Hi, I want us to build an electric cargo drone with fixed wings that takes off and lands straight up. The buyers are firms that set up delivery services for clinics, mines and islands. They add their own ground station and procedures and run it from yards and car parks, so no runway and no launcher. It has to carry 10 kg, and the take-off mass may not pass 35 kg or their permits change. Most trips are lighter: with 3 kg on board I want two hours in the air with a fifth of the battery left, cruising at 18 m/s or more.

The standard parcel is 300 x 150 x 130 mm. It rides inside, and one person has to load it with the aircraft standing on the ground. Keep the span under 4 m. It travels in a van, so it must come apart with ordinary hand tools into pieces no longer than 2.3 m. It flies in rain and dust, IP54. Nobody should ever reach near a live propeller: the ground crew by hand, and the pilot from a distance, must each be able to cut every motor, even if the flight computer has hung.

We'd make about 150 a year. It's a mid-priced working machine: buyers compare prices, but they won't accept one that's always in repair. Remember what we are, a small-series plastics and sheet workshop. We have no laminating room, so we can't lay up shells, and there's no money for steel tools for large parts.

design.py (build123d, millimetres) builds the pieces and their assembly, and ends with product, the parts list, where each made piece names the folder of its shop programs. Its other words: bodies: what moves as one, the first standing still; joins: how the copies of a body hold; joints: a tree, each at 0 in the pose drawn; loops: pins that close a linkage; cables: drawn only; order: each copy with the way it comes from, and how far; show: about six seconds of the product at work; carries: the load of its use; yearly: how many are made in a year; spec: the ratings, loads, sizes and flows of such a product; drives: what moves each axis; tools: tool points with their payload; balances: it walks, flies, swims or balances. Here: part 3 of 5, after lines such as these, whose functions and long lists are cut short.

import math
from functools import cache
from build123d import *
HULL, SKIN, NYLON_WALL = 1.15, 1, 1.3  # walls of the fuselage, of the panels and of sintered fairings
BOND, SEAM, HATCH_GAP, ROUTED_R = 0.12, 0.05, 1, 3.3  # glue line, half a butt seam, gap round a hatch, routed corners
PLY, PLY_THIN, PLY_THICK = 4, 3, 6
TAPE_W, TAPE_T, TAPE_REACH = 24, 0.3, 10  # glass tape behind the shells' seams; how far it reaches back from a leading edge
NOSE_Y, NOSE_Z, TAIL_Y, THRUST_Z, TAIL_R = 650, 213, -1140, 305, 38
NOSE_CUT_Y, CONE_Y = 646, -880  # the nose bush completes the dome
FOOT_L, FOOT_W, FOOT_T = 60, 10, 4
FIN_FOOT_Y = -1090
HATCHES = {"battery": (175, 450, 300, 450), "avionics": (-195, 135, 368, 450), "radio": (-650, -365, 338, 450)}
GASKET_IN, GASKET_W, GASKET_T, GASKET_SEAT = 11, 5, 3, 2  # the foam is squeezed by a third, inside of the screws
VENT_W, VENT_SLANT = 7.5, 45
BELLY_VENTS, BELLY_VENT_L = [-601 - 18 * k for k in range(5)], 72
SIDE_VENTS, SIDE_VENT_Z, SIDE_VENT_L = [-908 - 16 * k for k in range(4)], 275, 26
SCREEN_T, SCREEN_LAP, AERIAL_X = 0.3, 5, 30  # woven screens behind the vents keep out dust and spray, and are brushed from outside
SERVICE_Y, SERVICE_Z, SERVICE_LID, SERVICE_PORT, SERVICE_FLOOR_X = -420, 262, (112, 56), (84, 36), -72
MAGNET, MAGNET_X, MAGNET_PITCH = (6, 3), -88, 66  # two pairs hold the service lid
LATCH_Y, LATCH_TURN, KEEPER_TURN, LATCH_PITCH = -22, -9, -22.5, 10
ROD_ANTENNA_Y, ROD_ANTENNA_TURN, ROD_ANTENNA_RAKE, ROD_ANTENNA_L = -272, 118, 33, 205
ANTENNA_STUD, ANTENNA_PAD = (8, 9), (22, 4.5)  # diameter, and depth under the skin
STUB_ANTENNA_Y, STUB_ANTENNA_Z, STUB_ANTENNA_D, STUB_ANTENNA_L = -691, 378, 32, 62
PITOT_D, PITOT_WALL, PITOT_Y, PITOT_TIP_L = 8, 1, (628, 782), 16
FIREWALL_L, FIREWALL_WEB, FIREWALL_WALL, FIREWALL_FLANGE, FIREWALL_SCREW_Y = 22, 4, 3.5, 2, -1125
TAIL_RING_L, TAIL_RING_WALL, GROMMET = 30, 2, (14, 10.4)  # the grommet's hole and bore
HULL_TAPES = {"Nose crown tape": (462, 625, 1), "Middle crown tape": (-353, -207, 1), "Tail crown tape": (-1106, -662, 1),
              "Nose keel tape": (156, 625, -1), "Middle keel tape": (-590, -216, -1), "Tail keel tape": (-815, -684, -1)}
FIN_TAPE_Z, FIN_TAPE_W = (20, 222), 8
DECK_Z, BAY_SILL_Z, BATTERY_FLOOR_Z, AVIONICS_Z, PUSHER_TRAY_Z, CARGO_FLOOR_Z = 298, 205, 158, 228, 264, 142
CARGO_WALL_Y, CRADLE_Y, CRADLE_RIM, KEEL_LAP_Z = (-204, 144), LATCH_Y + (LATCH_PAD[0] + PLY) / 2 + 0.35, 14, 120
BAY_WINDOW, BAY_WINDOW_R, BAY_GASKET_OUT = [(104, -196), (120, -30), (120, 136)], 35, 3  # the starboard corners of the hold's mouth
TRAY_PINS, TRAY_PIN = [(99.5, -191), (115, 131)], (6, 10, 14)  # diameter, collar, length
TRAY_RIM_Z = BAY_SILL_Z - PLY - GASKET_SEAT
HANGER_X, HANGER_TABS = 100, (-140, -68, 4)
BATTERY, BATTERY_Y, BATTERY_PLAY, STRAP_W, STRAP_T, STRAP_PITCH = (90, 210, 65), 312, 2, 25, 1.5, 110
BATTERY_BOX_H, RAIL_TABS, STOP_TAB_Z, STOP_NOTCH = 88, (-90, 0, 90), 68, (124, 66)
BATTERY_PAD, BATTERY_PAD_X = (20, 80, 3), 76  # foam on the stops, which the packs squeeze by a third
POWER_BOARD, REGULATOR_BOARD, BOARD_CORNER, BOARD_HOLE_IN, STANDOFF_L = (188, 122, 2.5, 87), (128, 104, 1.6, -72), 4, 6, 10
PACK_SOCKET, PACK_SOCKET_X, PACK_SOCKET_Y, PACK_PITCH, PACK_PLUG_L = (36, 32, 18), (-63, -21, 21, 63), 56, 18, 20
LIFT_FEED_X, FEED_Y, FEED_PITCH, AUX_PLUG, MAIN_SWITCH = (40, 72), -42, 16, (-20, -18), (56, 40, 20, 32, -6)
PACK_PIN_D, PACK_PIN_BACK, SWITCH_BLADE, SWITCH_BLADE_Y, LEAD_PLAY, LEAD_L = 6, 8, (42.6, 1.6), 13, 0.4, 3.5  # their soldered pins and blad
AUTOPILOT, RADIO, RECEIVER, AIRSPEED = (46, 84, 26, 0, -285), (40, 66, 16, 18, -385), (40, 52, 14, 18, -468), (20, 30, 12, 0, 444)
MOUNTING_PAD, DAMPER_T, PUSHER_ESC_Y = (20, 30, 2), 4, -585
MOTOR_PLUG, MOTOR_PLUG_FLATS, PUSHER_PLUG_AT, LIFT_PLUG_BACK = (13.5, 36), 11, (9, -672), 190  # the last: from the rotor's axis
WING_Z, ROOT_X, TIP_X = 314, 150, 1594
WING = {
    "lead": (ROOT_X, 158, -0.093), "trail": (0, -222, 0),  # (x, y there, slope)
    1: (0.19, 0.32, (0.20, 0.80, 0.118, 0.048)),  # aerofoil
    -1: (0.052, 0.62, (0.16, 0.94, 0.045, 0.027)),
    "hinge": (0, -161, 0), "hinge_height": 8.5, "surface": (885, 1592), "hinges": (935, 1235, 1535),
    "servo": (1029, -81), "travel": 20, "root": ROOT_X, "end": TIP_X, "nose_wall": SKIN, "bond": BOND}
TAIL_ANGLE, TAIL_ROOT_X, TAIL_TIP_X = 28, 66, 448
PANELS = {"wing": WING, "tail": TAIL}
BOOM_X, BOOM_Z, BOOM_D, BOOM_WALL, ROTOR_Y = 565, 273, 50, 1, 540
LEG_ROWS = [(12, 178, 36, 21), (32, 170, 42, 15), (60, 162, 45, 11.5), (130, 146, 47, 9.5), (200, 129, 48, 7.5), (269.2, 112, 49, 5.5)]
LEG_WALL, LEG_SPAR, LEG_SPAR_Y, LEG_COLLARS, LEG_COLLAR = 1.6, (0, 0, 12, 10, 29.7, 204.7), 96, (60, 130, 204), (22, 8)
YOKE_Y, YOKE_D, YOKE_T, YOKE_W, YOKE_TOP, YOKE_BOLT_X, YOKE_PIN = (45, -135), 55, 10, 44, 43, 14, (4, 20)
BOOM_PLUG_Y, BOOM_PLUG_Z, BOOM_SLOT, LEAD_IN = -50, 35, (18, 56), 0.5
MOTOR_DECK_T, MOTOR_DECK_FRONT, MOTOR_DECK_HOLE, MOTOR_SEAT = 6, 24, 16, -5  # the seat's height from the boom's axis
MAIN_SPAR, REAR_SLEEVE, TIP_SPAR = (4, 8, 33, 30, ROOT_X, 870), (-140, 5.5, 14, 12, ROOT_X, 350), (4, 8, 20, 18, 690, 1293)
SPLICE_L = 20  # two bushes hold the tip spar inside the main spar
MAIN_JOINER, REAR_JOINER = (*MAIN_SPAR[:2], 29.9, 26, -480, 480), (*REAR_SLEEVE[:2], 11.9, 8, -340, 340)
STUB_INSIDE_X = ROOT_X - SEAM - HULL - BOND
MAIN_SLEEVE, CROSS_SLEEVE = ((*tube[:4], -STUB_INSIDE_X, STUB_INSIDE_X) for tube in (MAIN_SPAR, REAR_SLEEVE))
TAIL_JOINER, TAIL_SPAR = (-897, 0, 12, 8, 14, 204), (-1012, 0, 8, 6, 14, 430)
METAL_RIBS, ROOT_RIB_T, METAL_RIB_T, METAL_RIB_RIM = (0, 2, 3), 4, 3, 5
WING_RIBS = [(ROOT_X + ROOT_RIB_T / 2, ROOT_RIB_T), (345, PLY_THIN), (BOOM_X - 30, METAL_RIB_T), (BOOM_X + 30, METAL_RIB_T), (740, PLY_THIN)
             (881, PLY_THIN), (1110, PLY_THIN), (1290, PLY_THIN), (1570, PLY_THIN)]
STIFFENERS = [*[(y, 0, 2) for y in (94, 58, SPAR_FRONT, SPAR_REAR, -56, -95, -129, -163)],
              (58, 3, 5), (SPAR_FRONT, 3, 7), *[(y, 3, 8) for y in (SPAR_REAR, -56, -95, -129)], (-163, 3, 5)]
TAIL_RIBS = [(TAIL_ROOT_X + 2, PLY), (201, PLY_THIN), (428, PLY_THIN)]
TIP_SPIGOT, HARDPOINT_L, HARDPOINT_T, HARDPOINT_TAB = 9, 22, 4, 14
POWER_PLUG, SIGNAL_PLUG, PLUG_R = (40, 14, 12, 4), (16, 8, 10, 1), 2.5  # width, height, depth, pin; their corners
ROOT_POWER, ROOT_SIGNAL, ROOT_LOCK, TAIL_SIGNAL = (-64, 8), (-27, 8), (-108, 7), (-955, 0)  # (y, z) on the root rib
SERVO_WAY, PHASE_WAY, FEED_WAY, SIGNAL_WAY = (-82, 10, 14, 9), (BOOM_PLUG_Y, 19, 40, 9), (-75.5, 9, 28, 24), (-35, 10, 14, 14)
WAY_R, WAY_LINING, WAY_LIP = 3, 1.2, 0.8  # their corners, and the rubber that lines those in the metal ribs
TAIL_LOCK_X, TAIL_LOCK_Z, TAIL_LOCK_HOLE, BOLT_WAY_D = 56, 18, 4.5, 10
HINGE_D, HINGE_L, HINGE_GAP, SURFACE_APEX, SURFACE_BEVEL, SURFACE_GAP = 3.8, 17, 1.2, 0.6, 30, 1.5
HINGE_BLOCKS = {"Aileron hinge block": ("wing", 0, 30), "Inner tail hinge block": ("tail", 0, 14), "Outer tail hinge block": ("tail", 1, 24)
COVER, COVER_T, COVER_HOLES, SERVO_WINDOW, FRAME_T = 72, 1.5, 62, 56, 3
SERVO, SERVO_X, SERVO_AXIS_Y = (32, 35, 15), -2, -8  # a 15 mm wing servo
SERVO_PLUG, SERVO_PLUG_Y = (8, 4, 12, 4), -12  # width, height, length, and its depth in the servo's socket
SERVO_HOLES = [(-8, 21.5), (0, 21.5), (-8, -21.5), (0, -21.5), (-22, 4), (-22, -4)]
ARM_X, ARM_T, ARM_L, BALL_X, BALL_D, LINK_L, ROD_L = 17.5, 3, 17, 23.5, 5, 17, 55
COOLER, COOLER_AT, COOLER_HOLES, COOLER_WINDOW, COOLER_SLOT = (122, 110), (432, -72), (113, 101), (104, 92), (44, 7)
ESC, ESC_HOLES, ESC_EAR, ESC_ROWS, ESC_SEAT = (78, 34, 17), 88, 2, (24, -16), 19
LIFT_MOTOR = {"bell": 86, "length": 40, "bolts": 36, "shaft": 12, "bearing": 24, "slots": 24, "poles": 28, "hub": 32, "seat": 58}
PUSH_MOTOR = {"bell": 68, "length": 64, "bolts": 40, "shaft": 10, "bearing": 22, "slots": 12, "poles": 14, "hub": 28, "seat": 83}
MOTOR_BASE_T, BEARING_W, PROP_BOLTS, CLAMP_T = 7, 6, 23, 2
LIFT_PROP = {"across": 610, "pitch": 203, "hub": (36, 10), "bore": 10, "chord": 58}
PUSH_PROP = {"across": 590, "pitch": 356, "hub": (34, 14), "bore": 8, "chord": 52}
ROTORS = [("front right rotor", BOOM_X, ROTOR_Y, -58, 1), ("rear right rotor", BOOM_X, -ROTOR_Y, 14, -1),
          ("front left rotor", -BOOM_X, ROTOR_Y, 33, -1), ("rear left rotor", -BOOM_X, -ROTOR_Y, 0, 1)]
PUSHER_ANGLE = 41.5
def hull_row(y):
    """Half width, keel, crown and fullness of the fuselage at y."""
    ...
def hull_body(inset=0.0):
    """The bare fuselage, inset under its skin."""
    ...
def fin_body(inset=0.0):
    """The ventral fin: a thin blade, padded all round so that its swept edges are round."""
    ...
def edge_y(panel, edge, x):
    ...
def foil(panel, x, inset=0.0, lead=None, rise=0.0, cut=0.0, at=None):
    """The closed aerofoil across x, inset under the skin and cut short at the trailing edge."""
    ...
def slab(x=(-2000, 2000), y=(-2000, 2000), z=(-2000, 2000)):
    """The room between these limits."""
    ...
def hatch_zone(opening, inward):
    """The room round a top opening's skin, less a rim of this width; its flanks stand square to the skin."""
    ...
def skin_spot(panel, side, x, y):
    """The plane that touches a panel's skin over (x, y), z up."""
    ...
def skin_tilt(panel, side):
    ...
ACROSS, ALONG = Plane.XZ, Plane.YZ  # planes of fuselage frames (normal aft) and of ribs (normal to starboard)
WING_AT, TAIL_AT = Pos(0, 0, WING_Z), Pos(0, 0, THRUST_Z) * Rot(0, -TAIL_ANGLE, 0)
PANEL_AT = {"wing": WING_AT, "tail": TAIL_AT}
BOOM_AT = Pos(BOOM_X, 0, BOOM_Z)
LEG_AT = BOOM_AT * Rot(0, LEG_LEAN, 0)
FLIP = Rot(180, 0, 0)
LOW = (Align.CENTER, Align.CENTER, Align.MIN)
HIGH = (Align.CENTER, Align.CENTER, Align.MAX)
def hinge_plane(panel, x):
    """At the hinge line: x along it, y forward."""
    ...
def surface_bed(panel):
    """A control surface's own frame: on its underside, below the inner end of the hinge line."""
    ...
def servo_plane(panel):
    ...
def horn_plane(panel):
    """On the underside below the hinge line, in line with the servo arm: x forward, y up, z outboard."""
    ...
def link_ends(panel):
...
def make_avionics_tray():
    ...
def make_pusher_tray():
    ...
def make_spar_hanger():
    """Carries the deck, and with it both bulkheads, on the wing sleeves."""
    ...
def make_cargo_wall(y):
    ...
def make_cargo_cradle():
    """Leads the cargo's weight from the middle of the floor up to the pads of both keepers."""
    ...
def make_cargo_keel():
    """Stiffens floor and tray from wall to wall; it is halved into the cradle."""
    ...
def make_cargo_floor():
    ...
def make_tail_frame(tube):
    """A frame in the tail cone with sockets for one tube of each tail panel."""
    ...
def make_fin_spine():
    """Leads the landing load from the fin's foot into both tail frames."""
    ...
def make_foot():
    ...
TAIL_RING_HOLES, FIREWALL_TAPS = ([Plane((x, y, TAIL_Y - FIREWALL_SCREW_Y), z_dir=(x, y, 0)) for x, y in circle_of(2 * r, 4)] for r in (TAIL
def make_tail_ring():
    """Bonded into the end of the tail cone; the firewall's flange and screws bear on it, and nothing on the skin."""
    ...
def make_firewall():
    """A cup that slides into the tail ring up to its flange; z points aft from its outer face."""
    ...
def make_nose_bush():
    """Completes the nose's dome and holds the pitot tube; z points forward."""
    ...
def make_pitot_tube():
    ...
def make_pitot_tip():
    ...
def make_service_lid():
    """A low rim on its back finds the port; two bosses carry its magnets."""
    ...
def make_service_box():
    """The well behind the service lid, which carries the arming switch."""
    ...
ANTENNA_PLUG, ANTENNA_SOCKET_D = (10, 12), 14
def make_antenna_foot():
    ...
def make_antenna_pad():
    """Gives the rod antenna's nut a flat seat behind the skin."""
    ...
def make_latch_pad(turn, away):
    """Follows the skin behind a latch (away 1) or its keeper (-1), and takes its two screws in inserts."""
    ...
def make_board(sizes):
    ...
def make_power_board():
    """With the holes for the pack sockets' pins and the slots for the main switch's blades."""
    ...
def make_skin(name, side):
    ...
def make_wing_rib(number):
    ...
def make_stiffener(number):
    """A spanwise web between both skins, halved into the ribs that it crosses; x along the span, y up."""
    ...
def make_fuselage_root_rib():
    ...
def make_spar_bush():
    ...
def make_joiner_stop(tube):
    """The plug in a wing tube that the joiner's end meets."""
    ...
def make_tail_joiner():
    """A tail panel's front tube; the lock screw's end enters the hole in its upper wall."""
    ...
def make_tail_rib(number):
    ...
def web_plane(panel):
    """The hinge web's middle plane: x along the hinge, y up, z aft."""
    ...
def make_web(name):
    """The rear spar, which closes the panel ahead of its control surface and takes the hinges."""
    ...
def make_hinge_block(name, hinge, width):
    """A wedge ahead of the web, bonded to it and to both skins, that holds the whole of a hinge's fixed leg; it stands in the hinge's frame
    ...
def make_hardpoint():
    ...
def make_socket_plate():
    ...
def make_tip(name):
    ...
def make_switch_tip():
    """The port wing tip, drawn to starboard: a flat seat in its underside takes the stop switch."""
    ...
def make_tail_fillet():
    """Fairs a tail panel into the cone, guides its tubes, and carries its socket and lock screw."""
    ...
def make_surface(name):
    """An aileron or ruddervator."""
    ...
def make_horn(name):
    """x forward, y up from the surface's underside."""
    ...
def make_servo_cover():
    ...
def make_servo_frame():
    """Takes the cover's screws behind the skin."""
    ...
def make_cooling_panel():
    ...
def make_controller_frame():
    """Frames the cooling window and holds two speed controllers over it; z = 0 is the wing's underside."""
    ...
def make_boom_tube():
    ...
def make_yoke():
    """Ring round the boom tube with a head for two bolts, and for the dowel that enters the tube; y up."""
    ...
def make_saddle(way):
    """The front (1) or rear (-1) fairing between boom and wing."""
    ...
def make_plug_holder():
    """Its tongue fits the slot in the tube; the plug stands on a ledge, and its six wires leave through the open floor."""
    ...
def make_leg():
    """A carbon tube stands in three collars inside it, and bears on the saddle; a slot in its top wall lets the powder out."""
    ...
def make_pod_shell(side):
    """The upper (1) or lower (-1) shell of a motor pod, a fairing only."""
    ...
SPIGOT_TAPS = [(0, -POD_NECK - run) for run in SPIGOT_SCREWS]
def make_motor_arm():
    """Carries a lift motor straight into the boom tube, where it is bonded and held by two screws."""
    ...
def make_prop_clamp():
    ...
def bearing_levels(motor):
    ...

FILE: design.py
def make_servo():
    """Its case with three lugs; z = 0 is its middle."""
    with BuildPart() as case:
        with Locations((SERVO_X, 0)):
            Box(*SERVO)
        fillet(case.edges().filter_by(Axis.X), 1.5)
        with BuildSketch():
            with Locations((-4, 0)):
                RectangleRounded(14, 50, 2)
            with Locations((-20, 0)):
                RectangleRounded(11, 14, 2)
            with Locations(SERVO_HOLES):
                Circle(1, mode=Mode.SUBTRACT)
        extrude(amount=SERVO[2] / 2, both=True)
        with Locations(Plane((SERVO_X + SERVO[0] / 2, SERVO_AXIS_Y, 0), z_dir=(1, 0, 0))):
            Hole(3.03, 8)
        with Locations((SERVO_X - SERVO[0] / 2, SERVO_PLUG_Y, 0)):
            Box(2 * SERVO_PLUG[3], *SERVO_PLUG[:2], mode=Mode.SUBTRACT)
    return case.part


def make_servo_plug():
    """Ends a servo's lead in the socket in its case; x = 0 is the socket's floor."""
    with BuildPart() as plug:
        Box(SERVO_PLUG[2], *SERVO_PLUG[:2], align=(Align.MAX, Align.CENTER, Align.CENTER))
    return plug.part


def make_servo_output():
    """Splined shaft, arm and arm screw, about x; the arm hangs down."""
    with BuildPart() as output:
        with BuildSketch(ALONG.offset(ARM_X)):
            Circle(5)
            with Locations((0, -ARM_L / 2)):
                SlotCenterToCenter(ARM_L, 6, rotation=90)
            with Locations((0, -ARM_L)):
                Circle(1, mode=Mode.SUBTRACT)
        extrude(amount=ARM_T / 2, both=True)
        with Locations(ALONG.offset(ARM_X + ARM_T / 2)):
            Cylinder(2.7, 1.6, align=LOW)
            Cylinder(3, ARM_X + ARM_T / 2 - SERVO_X - SERVO[0] / 2 + 7.95, align=HIGH)
    return output.part


BALL_FACE = 2


def make_link_ball():
    """The ball of a ball link with its stand-off collar, about z."""
    with BuildPart() as ball:
        Sphere(BALL_D / 2)
        Box(BALL_D, BALL_D, 2 * BALL_FACE, mode=Mode.INTERSECT)
        Cylinder(1.6, BALL_X - ARM_X - ARM_T / 2, align=HIGH)
        Hole(1.05)
    return ball.part


def make_link_socket():
    """The ring round the ball, and its shank along x."""
    with BuildPart() as socket:
        Cylinder(4, 2.4)
        with Locations((3, 0, 0)):
            Box(3, 4, 2.4, align=(Align.MIN, Align.CENTER, Align.CENTER))
        with Locations(ALONG.offset(LINK_L)):
            Cylinder(2.4, LINK_L - 5.5, align=HIGH)
            Hole(1.25, LINK_L - 6)
        Sphere(BALL_D / 2 + 0.03, mode=Mode.SUBTRACT)
    return socket.part


def make_hinge_leg(fork):
    """Half of a pin hinge about x: the fork with the pin points forward, the eye aft. Grooves key the leg in the epoxy."""
    way, radius = (1 if fork else -1), HINGE_D / 2
    with BuildPart() as leg:
        with Locations(ACROSS.offset(-way * (HINGE_L + radius + 0.3) / 2)):
            Cylinder(radius, HINGE_L - radius - 0.3)
        with BuildSketch(*[ACROSS.offset(-way * (HINGE_L - run)) for run in (2.5, 5.5, 8.5)]):
            Circle(HINGE_D)
            Circle(radius - 0.4, mode=Mode.SUBTRACT)
        extrude(amount=0.4, both=True, mode=Mode.SUBTRACT)
        with BuildSketch(ALONG):
            Circle(1.4)
            with Locations((way * 1.5, 0)):
                Rectangle(3, 1.8)
        extrude(amount=1.2 if fork else 0.5, both=True)
        if fork:
            Box(1.1, 4, 4, mode=Mode.SUBTRACT)
        Cylinder(0.5 if fork else 0.53, 2.2, rotation=(0, 90, 0), mode=Mode.ADD if fork else Mode.SUBTRACT)
    return leg.part


def make_connector(sizes, plug):
    """A six-pole blind-mate plug or socket; z = 0 is the mating face, the body lies behind it."""
    width, height, depth, pin = sizes
    with BuildPart() as connector:
        Box(width, height, depth, align=HIGH)
        fillet(connector.edges().filter_by(Axis.Z), PLUG_R)
        with GridLocations(width / 6.5, 0, 6, 1):
            if plug:
                Cylinder(pin / 2, depth / 2, align=LOW)
            else:
                Hole(pin / 2 + 0.1, depth / 2 + 1)
    return connector.part


def make_tube(tube):
    """A length of tube along x."""
    _, _, d, bore, first, last = tube
    with BuildPart() as part:
        with BuildSketch(ALONG):
            Circle(d / 2)
            Circle(bore / 2, mode=Mode.SUBTRACT)
        extrude(amount=(last - first) / 2, both=True)
    return part.part


def make_battery():
    with BuildPart() as pack:
        Box(*BATTERY, align=LOW)
        fillet(pack.edges().filter_by(Axis.Y), 4)
    return pack.part


def make_strap():
    """A loop round the four packs and the floor under them; z = 0 is the floor's top."""
    with BuildPart() as strap:
        with BuildSketch(ACROSS):
            with Locations((0, BATTERY[2] - PLY / 2)):
                Rectangle(2 * (BATTERY[0] + STRAP_T), 2 * (BATTERY[2] + STRAP_T) + PLY)
                fillet(vertices().group_by(Axis.Y)[-1], 4 + STRAP_T)
                with BuildSketch(mode=Mode.SUBTRACT) as inside:
                    with Locations((0, BATTERY[2] - PLY / 2)):
                        Rectangle(2 * BATTERY[0], 2 * BATTERY[2] + PLY)
                    fillet(inside.vertices().group_by(Axis.Y)[-1], 4)
        extrude(amount=STRAP_W / 2, both=True)
    return strap.part


def make_unit(unit):
    """A box of electronics with its sockets along both ends."""
    width, length, height = unit[:3]
    with BuildPart() as box:
        Box(width, length, height, align=LOW)
        fillet(box.edges().filter_by(Axis.Z), 3)
        chamfer(box.edges().group_by(Axis.Z)[-1], 1)
        with Locations((0, 0, height * 0.62)):
            with GridLocations(width / 3.5, length, 3, 2):
                Box(width / 5, 3, 3.5, mode=Mode.SUBTRACT)
    return box.part


PACK_NOSE = (PACK_SOCKET[0] - 4, 14, PACK_SOCKET[2] - 4)  # the part of a plug that enters its socket


def pack_nose():
    """Two corners are cut away, so that a plug enters one way round only."""
    width, length, height = PACK_NOSE
    with BuildPart() as nose:
        Box(width, length, height, align=(Align.CENTER, Align.MAX, Align.CENTER))
        chamfer(nose.edges().filter_by(Axis.Y).group_by(Axis.X)[0], 4)
    return nose.part


def make_pack_socket():
    """y = 0 is its mouth, which faces forward."""
    with BuildPart() as socket:
        Box(*PACK_SOCKET, align=(Align.CENTER, Align.MAX, Align.CENTER))
        add(pack_nose(), mode=Mode.SUBTRACT)
        with Locations((0, -PACK_SOCKET[1] / 2 - PACK_PIN_BACK, -PACK_SOCKET[2] / 2)), GridLocations(PACK_PITCH, 0, 2, 1):
            Cylinder(PACK_PIN_D / 2, LEAD_L, align=HIGH)
    return socket.part


def make_pack_plug():
    """A right-angle plug; the pack's two leads enter it from below."""
    with BuildPart() as plug:
        Box(PACK_SOCKET[0], PACK_PLUG_L, PACK_SOCKET[2], align=(Align.CENTER, Align.MIN, Align.CENTER))
        fillet(plug.edges().filter_by(Axis.Z).group_by(Axis.Y)[-1], 4)
        add(pack_nose())
    return plug.part


def make_main_switch():
    width, length, height = MAIN_SWITCH[:3]
    with BuildPart() as module:
        Box(width, length, height, align=LOW)
        fillet(module.edges().filter_by(Axis.Z), 2)
        with Locations((0, 0, height)):
            with GridLocations(5, 0, 10, 1):
                Box(3, length, height / 3, align=HIGH, mode=Mode.SUBTRACT)
        with BuildSketch():
            with GridLocations(0, 2 * SWITCH_BLADE_Y, 1, 2):
                SlotOverall(*SWITCH_BLADE)
        extrude(amount=-LEAD_L)
    return module.part


def make_motor_plug():
    """A round three-pole plug in its socket, in line with a motor's lead along y; z = 0 is one of its two flats."""
    d, length = MOTOR_PLUG
    with BuildPart() as plug:
        with Locations((0, 0, MOTOR_PLUG_FLATS / 2)):
            Cylinder(d / 2, length, rotation=(90, 0, 0))
        chamfer(plug.edges().filter_by(GeomType.CIRCLE), 1)
        Box(d, length, MOTOR_PLUG_FLATS, align=LOW, mode=Mode.INTERSECT)
    return plug.part


def make_pad(width, length, thickness):
    with BuildPart() as pad:
        Box(width, length, thickness, align=LOW)
    return pad.part


def make_gasket(name):
    """Foam tape laid round a hatch's frame; it is drawn at its free thickness, into the hatch that squeezes it."""
    with BuildPart() as gasket:
        add(hatch_zone(HATCHES[name], GASKET_IN))
        add(hull_body(HULL + GASKET_SEAT - GASKET_T), mode=Mode.INTERSECT)
        add(hull_body(HULL + GASKET_SEAT), mode=Mode.SUBTRACT)
        add(hatch_zone(HATCHES[name], GASKET_IN + GASKET_W), mode=Mode.SUBTRACT)
    return gasket.part


def make_tray_gasket():
    with BuildPart() as gasket:
        with BuildSketch():
            add(bay_window(BAY_GASKET_OUT + GASKET_W, 4 + GASKET_W))
            add(bay_window(BAY_GASKET_OUT, 4), mode=Mode.SUBTRACT)
        extrude(amount=GASKET_T)
    return gasket.part


def lining(zone, thickness, body=hull_body):
    """What lies against the inside of the skin within a zone."""
    with BuildPart() as layer:
        add(zone)
        add(body(HULL + BOND), mode=Mode.INTERSECT)
        add(body(HULL + BOND + thickness), mode=Mode.SUBTRACT)
    return layer.part


def make_belly_screen():
    reach, lap = BELLY_VENT_L / 2 + SCREEN_LAP, VENT_W / 2 + SCREEN_LAP
    with BuildPart() as screen:
        add(lining(slab((-reach, reach), (BELLY_VENTS[-1] - lap, BELLY_VENTS[0] + lap), (0, PUSHER_TRAY_Z)), SCREEN_T))
        with Locations((AERIAL_X, BELLY_VENTS[1])):  # pierced by the wire aerial
            Cylinder(1, PUSHER_TRAY_Z, align=LOW, mode=Mode.SUBTRACT)
    return screen.part


@cache
def make_side_screen():
    lap = VENT_W / 2 + SCREEN_LAP - 1
    return lining(slab((16, ROOT_X), (SIDE_VENTS[-1] - lap, SIDE_VENTS[0] + lap), (0, SIDE_VENT_Z + SIDE_VENT_L / 2 + SCREEN_LAP)), SCREEN_T)


@cache
def seam_band():
    return lining(slab((-TAPE_W / 2, TAPE_W / 2), (TAIL_Y, PITOT_Y[0])), TAPE_T)


def make_hull_tape(rear, front, side):
    """A tape is laid in epoxy in the first shell with half its width standing proud; on this lap the second shell lines up and is bonded."""
    middle = sum(hull_row((rear + front) / 2)[1:3]) / 2
    with BuildPart() as tape:
        add(seam_band())
        add(slab(y=(rear, front), z=sorted((middle, middle + side * 200))), mode=Mode.INTERSECT)
        add(bores([STUB_LEAD_HOLE]), mode=Mode.SUBTRACT)
    return tape.part


@cache
def fin_band():
    return lining(slab((-FIN_TAPE_W / 2, FIN_TAPE_W / 2), z=FIN_TAPE_Z), TAPE_T, fin_body)


def make_fin_tape(edge):
    """The tape in the fin's trailing (0) or leading (1) edge."""
    with BuildPart() as tape:
        add(fin_band().solids().sort_by(Axis.Y)[edge])
    return tape.part


@cache
def make_edge_tape(name):
    """The tape in a panel's leading edge, from its first rib to its last."""
    panel, ribs = PANELS[name], {"wing": WING_RIBS, "tail": TAIL_RIBS}[name]
    ends, under = (ribs[0][0] + ribs[0][1], ribs[-1][0] - ribs[-1][1]), panel["nose_wall"] + panel["bond"]
    with BuildPart() as tape:
        with BuildSketch():
            Polygon(*[(x, edge_y(panel, "lead", x) - TAPE_REACH) for x in ends], *[(x, edge_y(panel, "lead", x)) for x in ends[::-1]], align=None)
        extrude(amount=2 * TAPE_REACH, both=True)
        for inset, mode in ((under, Mode.INTERSECT), (under + TAPE_T, Mode.SUBTRACT)):
            add(Solid.make_loft([foil(panel, panel[x], inset) for x in ("root", "end")], ruled=True), mode=mode)
    return tape.part


def make_blanking_plug():
    """Its cap lies on z = 0."""
    radius, grip = BOLT_WAY_D / 2, SKIN + 0.3
    with BuildPart() as plug:
        Cone(radius + 1.8, radius + 0.5, 0.8, align=LOW)
        Cylinder(radius, grip, align=HIGH)
        with Locations((0, 0, -grip)):
            Cone(radius - 0.5, radius + 0.7, 2, align=HIGH)
    return plug.part


LATCH_T = 1


def make_latch():
    """Base, shut lever, bail and safety catch of a draw latch; y points away from the keeper."""
    bar = LATCH_PLANE.to_local_coords(KEEPER_PLANE.from_local_coords(KEEPER_BAR))
    with BuildPart() as latch:
        with BuildSketch():
            with Locations((0, 4)):
                RectangleRounded(17, 24, 2)
            with GridLocations(LATCH_PITCH, 0, 2, 1):
                Circle(1.6, mode=Mode.SUBTRACT)
        extrude(amount=LATCH_T)
        with BuildSketch(ALONG):  # the catch springs out through the lever, and must be pressed back before that lifts
            Polygon((15, 0), (35, 0), (35, 7.5), (38, 7.5), (35, 10), (34, 10), (34, LATCH_T), (15, LATCH_T), align=None)
        extrude(amount=2.5, both=True)
        with BuildSketch(ALONG):
            Polygon((6, 0.5), (16, 0.5), (46, 3), (50, 7), (49, 8), (44, 5.5), (16, 9), (6, 7), align=None)
        extrude(amount=7.5, both=True)
        with BuildSketch(ALONG.offset(-10.5), ALONG.offset(9)):
            SlotArc(Edge.make_line((bar.Y, bar.Z), (22, 4.5)), 2)
        extrude(amount=1.5)
        with Locations((0, bar.Y, bar.Z), (0, 22, 4.5)):
            Cylinder(0.9, 20, rotation=(0, 90, 0))
    return latch.part


def make_keeper():
    _, y, z = KEEPER_BAR
    with BuildPart() as keeper:
        with BuildSketch():
            with Locations((0, 2.5)):
                RectangleRounded(17, 16, 2)
            with GridLocations(LATCH_PITCH, 0, 2, 1):
                Circle(1.6, mode=Mode.SUBTRACT)
        extrude(amount=LATCH_T)
        with BuildSketch(ALONG):
            Polygon((y + 0.95, 0.5), (y + 2, 0.5), (y + 2, z + 2.2), (y - 2, z + 2.2), (y - 2, z + 1.2), (y + 0.95, z + 1.2), align=None)
        extrude(amount=5, both=True)
    return keeper.part


def make_rod_antenna():
    """A whip on a swivel, with an M8 bulkhead stud; z is square to the skin."""
    rake = math.radians(ROD_ANTENNA_RAKE)
    knuckle = Vector(0, 0, 11)
    whip = ANTENNA_PLANE.to_local_coords(ANTENNA_PLANE.origin + Vector(0, -math.sin(rake), math.cos(rake)))
    with BuildPart() as antenna:
        Cylinder(7, 6, align=LOW)
        Cylinder(ANTENNA_STUD[0] / 2, ANTENNA_STUD[1], align=HIGH)
        with Locations(knuckle):
            Sphere(8.5)
        with Locations(Plane(knuckle, z_dir=whip)):
            Cone(8, 3.5, ROD_ANTENNA_L - 11, align=LOW)
    return antenna.part


def make_stub_antenna():
    with BuildPart() as antenna:
        Cylinder(STUB_ANTENNA_D / 2, STUB_ANTENNA_L, align=LOW)
        fillet(antenna.edges().sort_by(Axis.Z)[-1], 5)
        Cylinder(ANTENNA_PLUG[0] / 2, ANTENNA_PLUG[1], align=HIGH)
    return antenna.part


def make_grommet():
    (hole, bore), groove, lip = GROMMET, HULL + 1, 1.2
    with BuildPart() as grommet:
        Cylinder(hole / 2 + lip, groove + 4)
        Cylinder(hole / 2 + lip, groove, mode=Mode.SUBTRACT)
        Cylinder(hole / 2, groove)
        Hole(bore / 2)
    return grommet.part

def make_way_grommet(way):
    """Lines a cable way in a metal rib, with a lip on either face."""
    outline = lambda grow: (way[2] + 2 * grow, way[3] + 2 * grow, WAY_R + grow)
    with BuildPart() as grommet:
        for grow, half, mode in ((WAY_LIP, METAL_RIB_T / 2 + WAY_LINING, Mode.ADD), (WAY_LIP, METAL_RIB_T / 2, Mode.SUBTRACT), (0, METAL_RIB_T / 2, Mode.ADD),
                                 (-WAY_LINING, METAL_RIB_T, Mode.SUBTRACT)):
            with BuildSketch():
                RectangleRounded(*outline(grow))
            extrude(amount=half, both=True, mode=mode)
    return grommet.part


def make_switch():
    with BuildPart() as switch:
        Box(21, 15, 2, align=LOW)
        Box(19, 12.7, 11, align=HIGH)
        Box(7.8, 4.8, 17.1, align=HIGH)
        with BuildSketch(ACROSS):
            Polygon((-8.3, 2), (8.3, 2), (8.3, 5.1), (-8.3, 3), align=None)
        extrude(amount=5, both=True)
    return switch.part


# ================================================================ standard parts
SCREWS = {
    "Firewall screw": "ISO7380 M3x6", "Board screw": "ISO7380 M3x6", "Standoff screw": "ISO7380 M3x8", "Hatch screw": "ISO7380 M3x6",
    "Pusher controller screw": "ISO7380 M3x8", "Pusher screw": "ISO4762 M4x10", "Motor screw": "ISO4762 M4x14", "Boom bolt": "ISO4762 M5x12",
    "Propeller screw": "ISO4762 M3x18", "Link screw": "ISO4762 M2x10", "Servo screw": "ISO7045 M2x6", "Latch screw": "ISO7380 M3x8", "Arm screw": "ISO7380 M3x5",
    "Cover screw": "TAPPING 2.2x9.5", "Panel screw": "TAPPING 2.9x13", "Controller screw": "TAPPING 2.9x13"}
INSERTS = {"Hatch insert": (3, 5), "Latch insert": (3, 5), "Tail lock insert": (4, 6)}  # thread, length
TEE_NUT = (3, 0.5, 3.5)  # thread, pitch, barrel
# heads: (across, high, key or none for a cross recess, crown, length of the point)
HEADS = {"ISO4762 M2": (3.8, 2, 1.5, 0.2, 0), "ISO4762 M3": (5.5, 3, 2.5, 0.3, 0), "ISO4762 M4": (7, 4, 3, 0.4, 0), "ISO4762 M5": (8.5, 5, 4, 0.5, 0),
         "ISO7380 M3": (5.7, 1.65, 2, 1.3, 0), "ISO7045 M2": (4, 1.6, None, 0.8, 0),
         "TAPPING 2.2": (4.2, 1.83, None, 0.7, 1.76), "TAPPING 2.9": (5.5, 2.41, None, 1, 2.32)}


def make_screw(standard):
    kind, length = standard.split("x")
    d, length, (head_d, head_h, key, dome, point) = float(kind.split()[1].lstrip("M")), float(length), HEADS[kind]
    with BuildPart() as screw:
        Cylinder(head_d / 2, head_h, align=LOW)
        chamfer(screw.edges().sort_by(Axis.Z)[-1], dome)
        Cylinder(d / 2, length - point, align=HIGH)
        if point:
            with Locations((0, 0, -length)):
                Cone(0.1 * d, d / 2, point, align=LOW)
        with BuildSketch(Plane.XY.offset(head_h)):
            if key:
                RegularPolygon(key / 2, 6, major_radius=False)
            else:
                Rectangle(0.5 * head_d, 0.13 * head_d)
                Rectangle(0.13 * head_d, 0.5 * head_d)
        extrude(amount=-0.55 * head_h, mode=Mode.SUBTRACT)
    return screw.part


def make_thumb_screw(length):
    with BuildPart() as screw:
        Cylinder(8, 3.5, align=LOW)
        chamfer(screw.edges().filter_by(GeomType.CIRCLE), 0.5)
        Cylinder(2, length, align=HIGH)
    return screw.part


def make_nut(d, flats, height, collar=0):
    with BuildPart() as nut:
        with BuildSketch():
            RegularPolygon(flats / 2, 6, major_radius=False)
        extrude(amount=height)
        Cylinder(0.47 * flats, height + collar, align=LOW)
        Hole(d / 2)
    return nut.part


def make_sleeve(d, bore, length, align=LOW):
    """A washer, insert or rod."""
    with BuildPart() as sleeve:
        Cylinder(d / 2, length, align=align)
        if bore:
            Hole(bore / 2)
    return sleeve.part


def make_insert(d, length):
    return make_sleeve(d + 1, d, length, HIGH)


def make_dowel(d, length):
    with BuildPart() as dowel:
        Cylinder(d / 2, length, align=LOW)
        chamfer(dowel.edges().filter_by(GeomType.CIRCLE), 0.1 * d)
    return dowel.part


def make_clinch_nut(d, shank, depth, body, height):
    with BuildPart() as nut:
        Cylinder(body / 2, height, align=LOW)
        Cylinder(shank / 2, depth, align=HIGH)
        Hole(d / 2)
    return nut.part


def make_tee_nut(d, _, barrel):
    with BuildPart() as nut:
        Cylinder(1.75 * d, 1, align=LOW)
        Cylinder(0.7 * d, barrel, align=HIGH)
        Hole(d / 2)
    return nut.part


# ================================================================ where each copy sits
def pair(places, even="x"):
    """These places to starboard, then their twins to port, for a piece that is even about its own x, y or z."""
    places = [Plane(p) if isinstance(p, Location) else p for p in places]
    turn = {"x": Rot(0, 0, 0), "y": Rot(0, 0, 180), "z": Rot(0, 180, 0)}[even]
    return [p.location for p in places] + [to_port(p).location * turn for p in places]


def spots(place, points, z=0, turn=Rot(0, 0, 0)):
    return [place * Pos(x, y, z) * turn for x, y in points]


def tube_place(tube, frame=WING_AT):
    return frame * Pos((tube[4] + tube[5]) / 2, *tube[:2])


def rod_places(panel):
    """Both link sockets, which face each other, and the threaded rod between them."""
    arm, horn = link_ends(panel)
    way, side = (horn - arm).normalized(), servo_plane(panel).x_dir
    return [Plane(arm, x_dir=way, z_dir=side).location, Plane(horn, x_dir=-way, z_dir=side).location,
            Plane((arm + horn) / 2 + way * ROD_L / 2, z_dir=way).location]


def controls(place, even="x"):
    """A place worked out in a panel's frame: right wing, right tail, left wing, left tail."""
    return pair([PANEL_AT[name] * p for name, panel in PANELS.items() for p in place(panel)], even)


def ball_places(panel):
    return [Plane(end, z_dir=servo_plane(panel).x_dir).location for end in link_ends(panel)]


HERE, UPRIGHT, RIB = Location(), ACROSS.location, ALONG.location
FLOOR_TOP, DECK_TOP, TRAY_TOP = (z + PLY / 2 for z in (BATTERY_FLOOR_Z, DECK_Z, AVIONICS_Z))
BOARDS = {"Power board": POWER_BOARD, "Regulator board": REGULATOR_BOARD}
BOARD_AT = {name: Pos(0, board[3], DECK_TOP + STANDOFF_L) for name, board in BOARDS.items()}
POWER_TOP, REGULATOR_TOP = (BOARD_AT[name] * Pos(0, 0, board[2]) for name, board in BOARDS.items())
STANDOFFS = [p for name, board in BOARDS.items() for p in spots(BOARD_AT[name], board_holes(board), -STANDOFF_L)]
PACK_PLUGS = spots(POWER_TOP, [(x, PACK_SOCKET_Y + PACK_SOCKET[1] / 2) for x in PACK_SOCKET_X], PACK_SOCKET[2] / 2)
LATCH_HOLES = [hole for plane in (LATCH_PLANE, KEEPER_PLANE) for hole in latch_holes(plane)]
COOLER_PLACE, RIM_TOP = WING_AT * COOLER_PLANE.location, Pos(0, 0, TRAY_RIM_Z + PLY / 2)
POD_AT = [BOOM_AT * Rot(0, 0, turn) * Pos(0, ROTOR_Y, 0) for turn in (0, 180)]
MOTOR_AT = pair([pod * Pos(0, 0, MOTOR_SEAT) for pod in POD_AT])
ROTOR_AT = [Pos(x, y, BOOM_Z + MOTOR_SEAT) * Rot(0, 0, angle) for _, x, y, angle, _ in ROTORS]
PROP_AT = [rotor * Pos(0, 0, LIFT_MOTOR["seat"]) for rotor in ROTOR_AT]
FIREWALL_AT = Pos(0, TAIL_Y, THRUST_Z) * UPRIGHT
PUSHER_AT = FIREWALL_AT * Pos(0, 0, PUSH_MOTOR["seat"] + PUSH_PROP["hub"][1]) * Rot(0, 0, 90 + PUSHER_ANGLE)
PUSHER_ESC_AT = Pos(0, PUSHER_ESC_Y, PUSHER_TRAY_Z + PLY / 2) * Rot(0, 0, 90) * FLIP
ESC_EARS = [(way * ESC_HOLES / 2, 0) for way in (-1, 1)]
LIFT_ESC_AT = spots(COOLER_PLACE, [(0, y) for y in ESC_ROWS], ESC_SEAT)
ROOT_FACE, HARDPOINT_Z = ROOT_X - SEAM, BOOM_Z + YOKE_TOP + HARDPOINT_T / 2
BOOM_PLUG_AT = BOOM_AT * Pos(0, BOOM_PLUG_Y, BOOM_PLUG_Z) * Rot(0, 0, 90)
LIFT_PLUG_AT = [pod * Pos(0, -LIFT_PLUG_BACK, MOTOR_PLUG[0] / 2 + BOOM_WALL - BOOM_D / 2) for pod in POD_AT]
LOCK_RIB = STUB_INSIDE_X - METAL_RIB_T
HATCH_SCREWS = pair([spot for name in HATCHES for spot in HATCH_SPOTS[name]])
SILLS, LIPS = ([f"{name.title()} {part}" for name in HATCHES for part in parts] for parts in (("rear sill", "front sill"), ("right lip", "left lip")))
PADDED = {"Radio": [Pos(*RADIO[3:], TRAY_TOP)], "Receiver": [Pos(*RECEIVER[3:], TRAY_TOP)], "Airspeed sensor": [Pos(*AIRSPEED[3:], FLOOR_TOP)],
          "Pusher plug": [Pos(*PUSHER_PLUG_AT, PUSHER_TRAY_Z + PLY / 2)]}
FIN_TAPES, SCREENS = ("Fin rear tape", "Fin front tape"), ("Belly screen", "Right side screen", "Left side screen")
STIFFENER_NAMES = [f"Stiffener {k + 1}" for k in range(len(STIFFENERS))]
TAIL_LOCK_AT = TAIL_AT * Pos(TAIL_LOCK_X, TAIL_JOINER[0], TAIL_LOCK_Z)
THUMB_L, WASHER_T = 16, 1.6
OUTBOARD, INBOARD = RIB, RIB * Rot(0, 180, 0)

PLACES = {
    **{name: [HERE] for name in (
        "Right fuselage half", "Left fuselage half", "Cargo tray", "Front tail frame", "Rear tail frame", "Service lid", "Service box", "Antenna foot",
        "Antenna pad", *SILLS, *LIPS, *HULL_TAPES, *FIN_TAPES, *SCREENS, *[f"{name.title()} {part}" for name in HATCHES for part in ("hatch", "gasket")])},
    **{name: [Pos(0, y, 0) * UPRIGHT] for name, (y, *_) in FRAMES.items()},
    "Deck": [Pos(0, 0, DECK_Z)], "Battery floor": [Pos(0, 0, BATTERY_FLOOR_Z)], "Avionics tray": [Pos(0, 0, AVIONICS_Z)],
    "Pusher tray": [Pos(0, 0, PUSHER_TRAY_Z)], "Cargo floor": [Pos(0, 0, CARGO_FLOOR_Z)], "Bay sill": [Pos(0, 0, BAY_SILL_Z)],
    "Tray rim": [Pos(0, 0, TRAY_RIM_Z)], "Tray gasket": [RIM_TOP], "Tray pin": spots(RIM_TOP, both_sides(TRAY_PINS)),
    "Cargo rear wall": [Pos(0, CARGO_WALL_Y[0], 0) * UPRIGHT], "Cargo front wall": [Pos(0, CARGO_WALL_Y[1], 0) * UPRIGHT],
    "Cargo cradle": [Pos(0, CRADLE_Y, 0) * UPRIGHT], "Cargo keel": [RIB],
    "Battery stop": [Pos(0, y, BATTERY_FLOOR_Z) * UPRIGHT for y in STOP_Y],
    "Battery rail": pair([Pos(RAIL_X, BATTERY_Y, BATTERY_FLOOR_Z) * RIB], "z"),
    "Spar hanger": pair([Pos(HANGER_X, 0, 0) * RIB], "z"),
    "Fuselage root rib": pair([WING_AT * Pos(STUB_INSIDE_X - METAL_RIB_T / 2, 0, 0) * RIB], "z"),
    "Fin spine": [RIB],
    "Foot": [*pair([LEG_AT * Pos(0, sum(LEG_ROWS[-1][1:3]) / 2, -LEG_ROWS[-1][0] - FOOT_T)]), Pos(0, FIN_FOOT_Y, 0)],
    "Tail ring": [FIREWALL_AT], "Firewall": [FIREWALL_AT], "Firewall screw": [FIREWALL_AT * hole.location for hole in TAIL_RING_HOLES],
    "Nose bush": [Pos(0, NOSE_CUT_Y + SEAM, NOSE_Z) * Rot(-90, 0, 0)],
    "Pitot tube": [Pos(0, PITOT_Y[0], NOSE_Z) * Rot(-90, 0, 0)],
    "Pitot tip": [Pos(0, PITOT_Y[1] - PITOT_TIP_L, NOSE_Z) * Rot(-90, 0, 0)],
    "Main sleeve": [tube_place(MAIN_SLEEVE)], "Cross sleeve": [tube_place(CROSS_SLEEVE)],
    "Main joiner": [tube_place(MAIN_JOINER)], "Rear joiner": [tube_place(REAR_JOINER)],
    "Latch": pair([LATCH_PLANE.offset(SEAM)]), "Keeper": pair([KEEPER_PLANE.offset(SEAM)]),
    "Latch pad": pair([LATCH_PLANE]), "Keeper pad": pair([KEEPER_PLANE]),
    "Latch screw": pair([hole.offset(SEAM + LATCH_T) for hole in LATCH_HOLES]), "Latch insert": pair([hole.offset(-HULL - 0.5) for hole in LATCH_HOLES]),
    "Hatch screw": [spot * Pos(0, 0, SEAM) for spot in HATCH_SCREWS], "Hatch insert": [spot * Pos(0, 0, -HULL - 0.5) for spot in HATCH_SCREWS],
    "Magnet": [spot.offset(depth).location for depth in (0, -BOND - MAGNET[1]) for spot in MAGNET_SPOTS],
    "Arming switch": [Pos(SERVICE_FLOOR_X, SERVICE_Y, SERVICE_Z) * INBOARD],
    "Rod antenna": [ANTENNA_PLANE.offset(SEAM).location], "Antenna nut": [ANTENNA_PLANE.offset(-ANTENNA_PAD[1]).location * FLIP],
    **{name: [Pos(0, STUB_ANTENNA_Y, STUB_ANTENNA_Z)] for name in ("Stub antenna", "Antenna socket")},
    "Grommet": [PUSHER_LEAD_SPOT.offset(-HULL / 2 - 0.4).location],
    # electrics in the fuselage
    "Battery": [Pos(way * BATTERY[0] / 2, BATTERY_Y, FLOOR_TOP + level * BATTERY[2]) for level in (0, 1) for way in (1, -1)],
    "Battery pad": [Plane((x, y + way * PLY_THICK / 2, FLOOR_TOP + BATTERY_BOX_H / 2), x_dir=(1, 0, 0), z_dir=(0, way, 0)).location
                    for y, way in zip(STOP_Y, (1, -1)) for x in (-BATTERY_PAD_X, BATTERY_PAD_X)],
    "Battery strap": [Pos(0, y, FLOOR_TOP) for y in STRAP_Y],
    **{name: [place] for name, place in BOARD_AT.items()}, "Standoff": STANDOFFS, "Standoff screw": [p * Pos(0, 0, -PLY) * FLIP for p in STANDOFFS],
    "Board screw": [p for name, board in BOARDS.items() for p in spots(BOARD_AT[name], board_holes(board), board[2])],
    "Pack socket": PACK_PLUGS, "Pack plug": PACK_PLUGS, "Main switch": [POWER_TOP * Pos(*MAIN_SWITCH[3:])],
    "Damper": [Pos(*AUTOPILOT[3:], TRAY_TOP)], "Autopilot": [Pos(*AUTOPILOT[3:], TRAY_TOP + DAMPER_T)],
    "Mounting pad": [p for places in PADDED.values() for p in places],
    **{name: [p * Pos(0, 0, MOUNTING_PAD[2]) for p in places] for name, places in PADDED.items()},
    "Pusher controller": [PUSHER_ESC_AT], "Pusher controller screw": spots(PUSHER_ESC_AT, ESC_EARS, -ESC_EAR, FLIP),
    "Pusher controller nut": spots(PUSHER_ESC_AT, ESC_EARS, PLY),
    # pusher
    "Pusher stator": [FIREWALL_AT], "Pusher winding": [FIREWALL_AT], "Pusher bell": [FIREWALL_AT],
    "Pusher bearing": [FIREWALL_AT * Pos(0, 0, z) for z in bearing_levels(PUSH_MOTOR)],
    "Pusher screw": spots(FIREWALL_AT, circle_of(PUSH_MOTOR["bolts"], 4), -FIREWALL_WEB, FLIP),
    "Pusher propeller": [PUSHER_AT * FLIP], "Pusher washer": [PUSHER_AT], "Pusher nut": [PUSHER_AT * Pos(0, 0, WASHER_T)],
    # wings
    **{f"Wing rib {k + 1}": pair([WING_AT * Pos(x, 0, 0) * RIB], "z") for k, (x, _) in enumerate(WING_RIBS)},
    **{name: pair([WING_AT * Pos(0, y, 0) * UPRIGHT], "z") for name, (y, *_) in zip(STIFFENER_NAMES, STIFFENERS)},
    "Spar bush": pair([WING_AT * Pos(x, *MAIN_SPAR[:2]) * RIB for x in (TIP_SPAR[4] + SPLICE_L / 2, MAIN_SPAR[5] - SPLICE_L / 2)]),
    "Main spar": pair([tube_place(MAIN_SPAR)]), "Rear sleeve": pair([tube_place(REAR_SLEEVE)]), "Tip spar": pair([tube_place(TIP_SPAR)]),
    **{name: pair([WING_AT * Pos(tube[5] + 0.5 + PLY / 2, *tube[:2]) * RIB], "z") for name, tube in (("Main stop", MAIN_JOINER), ("Rear stop", REAR_JOINER))},
    "Hardpoint": pair([Pos(BOOM_X, y, HARDPOINT_Z) for y in YOKE_Y]), "Socket plate": pair([Pos(BOOM_X, BOOM_PLUG_Y, HARDPOINT_Z)]),
    "Boom bolt": pair(spots(HERE, BOOM_BOLTS, HARDPOINT_Z + HARDPOINT_T / 2)),
    "Blanking plug": pair([WING_AT * skin_spot(WING, 1, *spot).location for spot in BOOM_BOLTS]),
    "Wing lock screw": pair([WING_AT * Pos(LOCK_RIB, *ROOT_LOCK) * INBOARD]),
    "Servo lead grommet": pair([WING_AT * Pos(x, *SERVO_WAY[:2]) * RIB for x, _ in WING_RIBS[2:4]], "z"),
    "Phase lead grommet": pair([WING_AT * Pos(WING_RIBS[2][0], *PHASE_WAY[:2]) * RIB], "z"),
    "Wing lock nut": pair([WING_AT * Pos(ROOT_X + ROOT_RIB_T, *ROOT_LOCK) * OUTBOARD]),
    "Root power socket": pair([WING_AT * Pos(ROOT_FACE, *ROOT_POWER) * OUTBOARD]), "Root power plug": pair([WING_AT * Pos(ROOT_X, *ROOT_POWER) * INBOARD]),
    "Root signal socket": pair([WING_AT * Pos(ROOT_FACE, *ROOT_SIGNAL) * OUTBOARD]), "Root signal plug": pair([WING_AT * Pos(ROOT_X, *ROOT_SIGNAL) * INBOARD]),
    "Boom socket": pair([BOOM_PLUG_AT * Pos(0, 0, SEAM) * FLIP]), "Boom plug": pair([BOOM_PLUG_AT]),
    "Controller frame": pair([COOLER_PLACE]), "Cooling panel": pair([COOLER_PLACE * Pos(0, 0, -COVER_T / 2)]),
    "Cooling screen": pair([COOLER_PLACE]), "Stop switch": [to_port(Plane(WING_AT * STOP_SEAT)).location],
    "Panel screw": pair(spots(COOLER_PLACE, corners(*COOLER_HOLES), -COVER_T, FLIP)),
    "Lift controller": pair(LIFT_ESC_AT), "Controller screw": pair([p for esc in LIFT_ESC_AT for p in spots(esc, ESC_EARS, -ESC_EAR, FLIP)]),
    # tail
    **{f"Tail rib {k + 1}": pair([TAIL_AT * Pos(x, 0, 0) * RIB], "z") for k, (x, _) in enumerate(TAIL_RIBS)},
    "Tail joiner": pair([tube_place(TAIL_JOINER, TAIL_AT)], "y"), "Tail spar": pair([tube_place(TAIL_SPAR, TAIL_AT)]),
    "Tail socket": pair([TAIL_AT * Pos(TAIL_ROOT_X - SEAM, *TAIL_SIGNAL) * OUTBOARD]), "Tail plug": pair([TAIL_AT * Pos(TAIL_ROOT_X, *TAIL_SIGNAL) * INBOARD]),
    **{name: pair([TAIL_LOCK_AT]) for name in ("Tail lock screw", "Tail lock insert")}, "Tail edge tape": pair([TAIL_AT], "z"),
    # controls
    "Servo frame": controls(lambda p: [servo_plane(p).offset(SKIN + p["bond"]).location]),
    "Servo cover": controls(lambda p: [servo_plane(p).offset(-COVER_T / 2).location], "z"),
    "Cover screw": controls(lambda p: spots(servo_plane(p).location, corners(COVER_HOLES, COVER_HOLES), -COVER_T, FLIP)),
    "Servo": controls(lambda p: [servo_plane(p).offset(SERVO[2] / 2).location], "z"),
    "Servo plug": controls(lambda p: [servo_plane(p).location * Pos(SERVO_X - SERVO[0] / 2 + SERVO_PLUG[3], SERVO_PLUG_Y, SERVO[2] / 2)], "z"),
    "Servo screw": controls(lambda p: spots(servo_plane(p).location, SERVO_HOLES, -COVER_T, FLIP)),
    "Servo output": controls(lambda p: [servo_plane(p).location * Pos(0, SERVO_AXIS_Y, SERVO[2] / 2)], "y"),
    "Link ball": controls(ball_places), "Link screw": controls(lambda p: [ball * Pos(0, 0, BALL_FACE) for ball in ball_places(p)]),
    "Link socket": controls(lambda p: rod_places(p)[:2], "z"), "Pushrod": controls(lambda p: rod_places(p)[2:]),
    "Pushrod nut": controls(lambda p: [socket * Pos(LINK_L, 0, 0) * RIB for socket in rod_places(p)[:2]]),
    **{block: pair([PANEL_AT[name] * hinge_plane(PANELS[name], x).location for x in PANELS[name]["hinges"][k:k + 1 if name == "tail" else None]])
       for block, (name, k, _) in HINGE_BLOCKS.items()},
    # booms
    "Boom tube": pair([BOOM_AT]), "Yoke": pair([BOOM_AT * Pos(0, y, 0) * UPRIGHT for y in YOKE_Y]),
    "Yoke pin": pair([BOOM_AT * Pos(0, y, YOKE_TOP - LEAD_IN - YOKE_PIN[1]) for y in YOKE_Y]),
    "Plug holder": pair([BOOM_AT * Pos(0, BOOM_PLUG_Y, 0)]), "Leg": pair([LEG_AT]),
    "Leg spar": pair([tube_place(LEG_SPAR, LEG_AT * Pos(0, LEG_SPAR_Y, 0) * Rot(0, 90, 0))]),
    **{name: pair(POD_AT) for name in ("Upper pod shell", "Lower pod shell", "Motor arm")},
    "Arm screw": pair([p for pod in POD_AT for p in spots(pod, SPIGOT_TAPS, BOOM_D / 2)]),
    "Lift plug": pair([p * Rot(0, 90, 0) * Pos(0, 0, -MOTOR_PLUG_FLATS / 2) for p in LIFT_PLUG_AT]),
    "Motor screw": [p for motor in MOTOR_AT for p in spots(motor, circle_of(LIFT_MOTOR["bolts"], 4), -MOTOR_DECK_T, FLIP)],
    "Lift stator": MOTOR_AT, "Lift winding": MOTOR_AT, "Lift bell": ROTOR_AT,
    "Lift bearing": [motor * Pos(0, 0, z) for motor in MOTOR_AT for z in bearing_levels(LIFT_MOTOR)],
    "Right-hand propeller": [p for p, rotor in zip(PROP_AT, ROTORS) if rotor[4] > 0],
    "Left-hand propeller": [p for p, rotor in zip(PROP_AT, ROTORS) if rotor[4] < 0],
    "Propeller clamp": [p * Pos(0, 0, LIFT_PROP["hub"][1] + CLAMP_T / 2) for p in PROP_AT],
    "Propeller screw": [p for prop in PROP_AT for p in spots(prop, circle_of(PROP_BOLTS, 4), LIFT_PROP["hub"][1] + CLAMP_T)],
}
SIDES, SURFACES = ("Right", "Left"), {"wing": "aileron", "tail": "ruddervator"}
HANDED = {"wing edge tape": WING_AT, "tail fillet": TAIL_AT, "front saddle": BOOM_AT, "rear saddle": BOOM_AT}
for name, panel in PANELS.items():
    frame, surface = PANEL_AT[name], SURFACES[name]
    HANDED |= {f"{name} upper skin": frame, f"{name} lower skin": frame * skin_tilt(panel, -1).inverse(), f"{name} tip": frame,
               surface: frame * surface_bed(panel).location}
    PLACES[f"{name.title()} web"] = pair([frame * web_plane(panel).location], "z")
    PLACES[f"{surface.title()} horn"] = pair([frame * horn_plane(panel).location], "z")
    PLACES[f"{surface.title()} hinge fork"] = PLACES[f"{surface.title()} hinge eye"] = pair([frame * hinge_plane(panel, x).location for x in panel["hinges"]])
for name, place in HANDED.items():
    PLACES |= {f"{side} {name}": [p] for side, p in zip(SIDES, pair([place]))}


def placed(name, piece):
    return [place * piece for place in PLACES[name]]


if __name__ == "__main__":
    assembly = Compound(children=[
        *placed("Right fuselage half", make_right_fuselage_half()),  # Right fuselage half
        *placed("Left fuselage half", make_left_fuselage_half()),  # Left fuselage half
        *placed("Battery hatch", make_hatch("battery")),  # Battery hatch
        *placed("Avionics hatch", make_hatch("avionics")),  # Avionics hatch
        *placed("Radio hatch", make_hatch("radio")),  # Radio hatch
        *placed("Cargo tray", make_cargo_tray()),  # Cargo tray
        *placed("Battery rear sill", make_sill("battery", 0)),  # Battery rear sill
        *placed("Battery front sill", make_sill("battery", 1)),  # Battery front sill
        *placed("Avionics rear sill", make_sill("avionics", 0)),  # Avionics rear sill
        *placed("Avionics front sill", make_sill("avionics", 1)),  # Avionics front sill
        *placed("Radio rear sill", make_sill("radio", 0)),  # Radio rear sill
        *placed("Radio front sill", make_sill("radio", 1)),  # Radio front sill
        *placed("Battery right lip", make_lip("battery")),  # Battery right lip
        *placed("Battery left lip", handed(make_lip("battery"))),  # Battery left lip
        *placed("Avionics right lip", make_lip("avionics")),  # Avionics right lip
        *placed("Avionics left lip", handed(make_lip("avionics"))),  # Avionics left lip
        *placed("Radio right lip", make_lip("radio")),  # Radio right lip
        *placed("Radio left lip", handed(make_lip("radio"))),  # Radio left lip
        *placed("Nose frame", make_frame(*FRAMES["Nose frame"])),  # Nose frame
        *placed("Front bulkhead", make_frame(*FRAMES["Front bulkhead"])),  # Front bulkhead
        *placed("Rear bulkhead", make_frame(*FRAMES["Rear bulkhead"])),  # Rear bulkhead
        *placed("Mid frame", make_frame(*FRAMES["Mid frame"])),  # Mid frame
        *placed("Aft frame", make_frame(*FRAMES["Aft frame"])),  # Aft frame
        *placed("Front tail frame", make_tail_frame(TAIL_JOINER)),  # Front tail frame
        *placed("Rear tail frame", make_tail_frame(TAIL_SPAR)),  # Rear tail frame
        *placed("Cargo rear wall", make_cargo_wall(CARGO_WALL_Y[0])),  # Cargo rear wall
        *placed("Cargo front wall", make_cargo_wall(CARGO_WALL_Y[1])),  # Cargo front wall
        *placed("Deck", make_deck()),  # Deck
        *placed("Bay sill", make_bay_sill()),  # Bay sill
        *placed("Tray rim", make_tray_rim()),  # Tray rim
        *placed("Tray pin", make_tray_pin()),  # Tray pin
        *placed("Battery floor", make_battery_floor()),  # Battery floor
        *placed("Battery stop", make_battery_stop()),  # Battery stop
        *placed("Battery rail", make_battery_rail()),  # Battery rail
        *placed("Avionics tray", make_avionics_tray()),  # Avionics tray
        *placed("Pusher tray", make_pusher_tray()),  # Pusher tray
        *placed("Cargo floor", make_cargo_floor()),  # Cargo floor
        *placed("Cargo cradle", make_cargo_cradle()),  # Cargo cradle
        *placed("Cargo keel", make_cargo_keel()),  # Cargo keel
        *placed("Spar hanger", make_spar_hanger()),  # Spar hanger
        *placed("Fuselage root rib", make_fuselage_root_rib()),  # Fuselage root rib
        *placed("Fin spine", make_fin_spine()),  # Fin spine
        *placed("Foot", make_foot()),  # Foot
        *placed("Tail ring", make_tail_ring()),  # Tail ring
        *placed("Firewall", make_firewall()),  # Firewall
        *placed("Nose bush", make_nose_bush()),  # Nose bush
        *placed("Pitot tube", make_pitot_tube()),  # Pitot tube
        *placed("Pitot tip", make_pitot_tip()),  # Pitot tip
        *placed("Service lid", make_service_lid()),  # Service lid
        *placed("Service box", make_service_box()),  # Service box
        *placed("Antenna foot", make_antenna_foot()),  # Antenna foot
        *placed("Antenna pad", make_antenna_pad()),  # Antenna pad
        *placed("Latch pad", make_latch_pad(LATCH_TURN, 1)),  # Latch pad
        *placed("Keeper pad", make_latch_pad(KEEPER_TURN, -1)),  # Keeper pad
        *placed("Power board", make_power_board()),  # Power board
        *placed("Regulator board", make_board(REGULATOR_BOARD)),  # Regulator board
        *placed("Hardpoint", make_hardpoint()),  # Hardpoint
        *placed("Main stop", make_joiner_stop(MAIN_SPAR)),  # Main stop
        *placed("Rear stop", make_joiner_stop(REAR_SLEEVE)),  # Rear stop
        *placed("Socket plate", make_socket_plate()),  # Socket plate
        *placed("Controller frame", make_controller_frame()),  # Controller frame
        *placed("Cooling panel", make_cooling_panel()),  # Cooling panel
        *placed("Servo frame", make_servo_frame()),  # Servo frame
        *placed("Servo cover", make_servo_cover()),  # Servo cover
        *placed("Boom tube", make_boom_tube()),  # Boom tube
        *placed("Yoke", make_yoke()),  # Yoke
        *placed("Plug holder", make_plug_holder()),  # Plug holder
        *placed("Leg", make_leg()),  # Leg
        *placed("Upper pod shell", make_pod_shell(1)),  # Upper pod shell
        *placed("Lower pod shell", make_pod_shell(-1)),  # Lower pod shell
        *placed("Motor arm", make_motor_arm()),  # Motor arm
        *placed("Propeller clamp", make_prop_clamp()),  # Propeller clamp
        *placed("Wing rib 1", make_wing_rib(0)),  # Wing rib 1
        *placed("Wing rib 2", make_wing_rib(1)),  # Wing rib 2
        *placed("Wing rib 3", make_wing_rib(2)),  # Wing rib 3
        *placed("Wing rib 4", make_wing_rib(3)),  # Wing rib 4
        *placed("Wing rib 5", make_wing_rib(4)),  # Wing rib 5
        *placed("Wing rib 6", make_wing_rib(5)),  # Wing rib 6
        *placed("Wing rib 7", make_wing_rib(6)),  # Wing rib 7
        *placed("Wing rib 8", make_wing_rib(7)),  # Wing rib 8
        *placed("Wing rib 9", make_wing_rib(8)),  # Wing rib 9
        *placed("Stiffener 1", make_stiffener(0)),  # Stiffener 1
        *placed("Stiffener 2", make_stiffener(1)),  # Stiffener 2
        *placed("Stiffener 3", make_stiffener(2)),  # Stiffener 3
        *placed("Stiffener 4", make_stiffener(3)),  # Stiffener 4
        *placed("Stiffener 5", make_stiffener(4)),  # Stiffener 5
        *placed("Stiffener 6", make_stiffener(5)),  # Stiffener 6
        *placed("Stiffener 7", make_stiffener(6)),  # Stiffener 7
        *placed("Stiffener 8", make_stiffener(7)),  # Stiffener 8
        *placed("Stiffener 9", make_stiffener(8)),  # Stiffener 9
        *placed("Stiffener 10", make_stiffener(9)),  # Stiffener 10
        *placed("Stiffener 11", make_stiffener(10)),  # Stiffener 11
        *placed("Stiffener 12", make_stiffener(11)),  # Stiffener 12
        *placed("Stiffener 13", make_stiffener(12)),  # Stiffener 13
        *placed("Stiffener 14", make_stiffener(13)),  # Stiffener 14
        *placed("Stiffener 15", make_stiffener(14)),  # Stiffener 15
        *placed("Spar bush", make_spar_bush()),  # Spar bush
        *placed("Aileron hinge block", make_hinge_block(*HINGE_BLOCKS["Aileron hinge block"])),  # Aileron hinge block
        *placed("Inner tail hinge block", make_hinge_block(*HINGE_BLOCKS["Inner tail hinge block"])),  # Inner tail hinge block
        *placed("Outer tail hinge block", make_hinge_block(*HINGE_BLOCKS["Outer tail hinge block"])),  # Outer tail hinge block
        *placed("Tail rib 1", make_tail_rib(0)),  # Tail rib 1
        *placed("Tail rib 2", make_tail_rib(1)),  # Tail rib 2

        *placed("Tail rib 3", make_tail_rib(2)),  # Tail rib 3
        *placed("Tail joiner", make_tail_joiner()),  # Tail joiner
        *placed("Right wing upper skin", make_skin("wing", 1)),  # Right wing upper skin
        *placed("Left wing upper skin", handed(make_skin("wing", 1))),  # Left wing upper skin
        *placed("Right wing lower skin", make_skin("wing", -1)),  # Right wing lower skin
        *placed("Left wing lower skin", handed(make_skin("wing", -1))),  # Left wing lower skin
        *placed("Right wing tip", make_tip("wing")),  # Right wing tip
        *placed("Left wing tip", handed(make_switch_tip())),  # Left wing tip
        *placed("Right aileron", make_surface("wing")),  # Right aileron
        *placed("Left aileron", handed(make_surface("wing"))),  # Left aileron
        *placed("Wing web", make_web("wing")),  # Wing web
        *placed("Aileron horn", make_horn("wing")),  # Aileron horn
        *placed("Aileron hinge fork", make_hinge_leg(True)),  # Aileron hinge fork
        *placed("Aileron hinge eye", make_hinge_leg(False)),  # Aileron hinge eye
        *placed("Right tail upper skin", make_skin("tail", 1)),  # Right tail upper skin
        *placed("Left tail upper skin", handed(make_skin("tail", 1))),  # Left tail upper skin
        *placed("Right tail lower skin", make_skin("tail", -1)),  # Right tail lower skin
        *placed("Left tail lower skin", handed(make_skin("tail", -1))),  # Left tail lower skin
        *placed("Right tail tip", make_tip("tail")),  # Right tail tip
        *placed("Left tail tip", handed(make_tip("tail"))),  # Left tail tip
        *placed("Right ruddervator", make_surface("tail")),  # Right ruddervator
        *placed("Left ruddervator", handed(make_surface("tail"))),  # Left ruddervator
        *placed("Tail web", make_web("tail")),  # Tail web
        *placed("Ruddervator horn", make_horn("tail")),  # Ruddervator horn
        *placed("Ruddervator hinge fork", make_hinge_leg(True)),  # Ruddervator hinge fork
        *placed("Ruddervator hinge eye", make_hinge_leg(False)),  # Ruddervator hinge eye
        *placed("Right tail fillet", make_tail_fillet()),  # Right tail fillet
        *placed("Left tail fillet", handed(make_tail_fillet())),  # Left tail fillet
        *placed("Right front saddle", make_saddle(1)),  # Right front saddle
        *placed("Left front saddle", handed(make_saddle(1))),  # Left front saddle
        *placed("Right rear saddle", make_saddle(-1)),  # Right rear saddle
        *placed("Left rear saddle", handed(make_saddle(-1))),  # Left rear saddle
        *placed("Main sleeve", make_tube(MAIN_SLEEVE)),  # Main sleeve
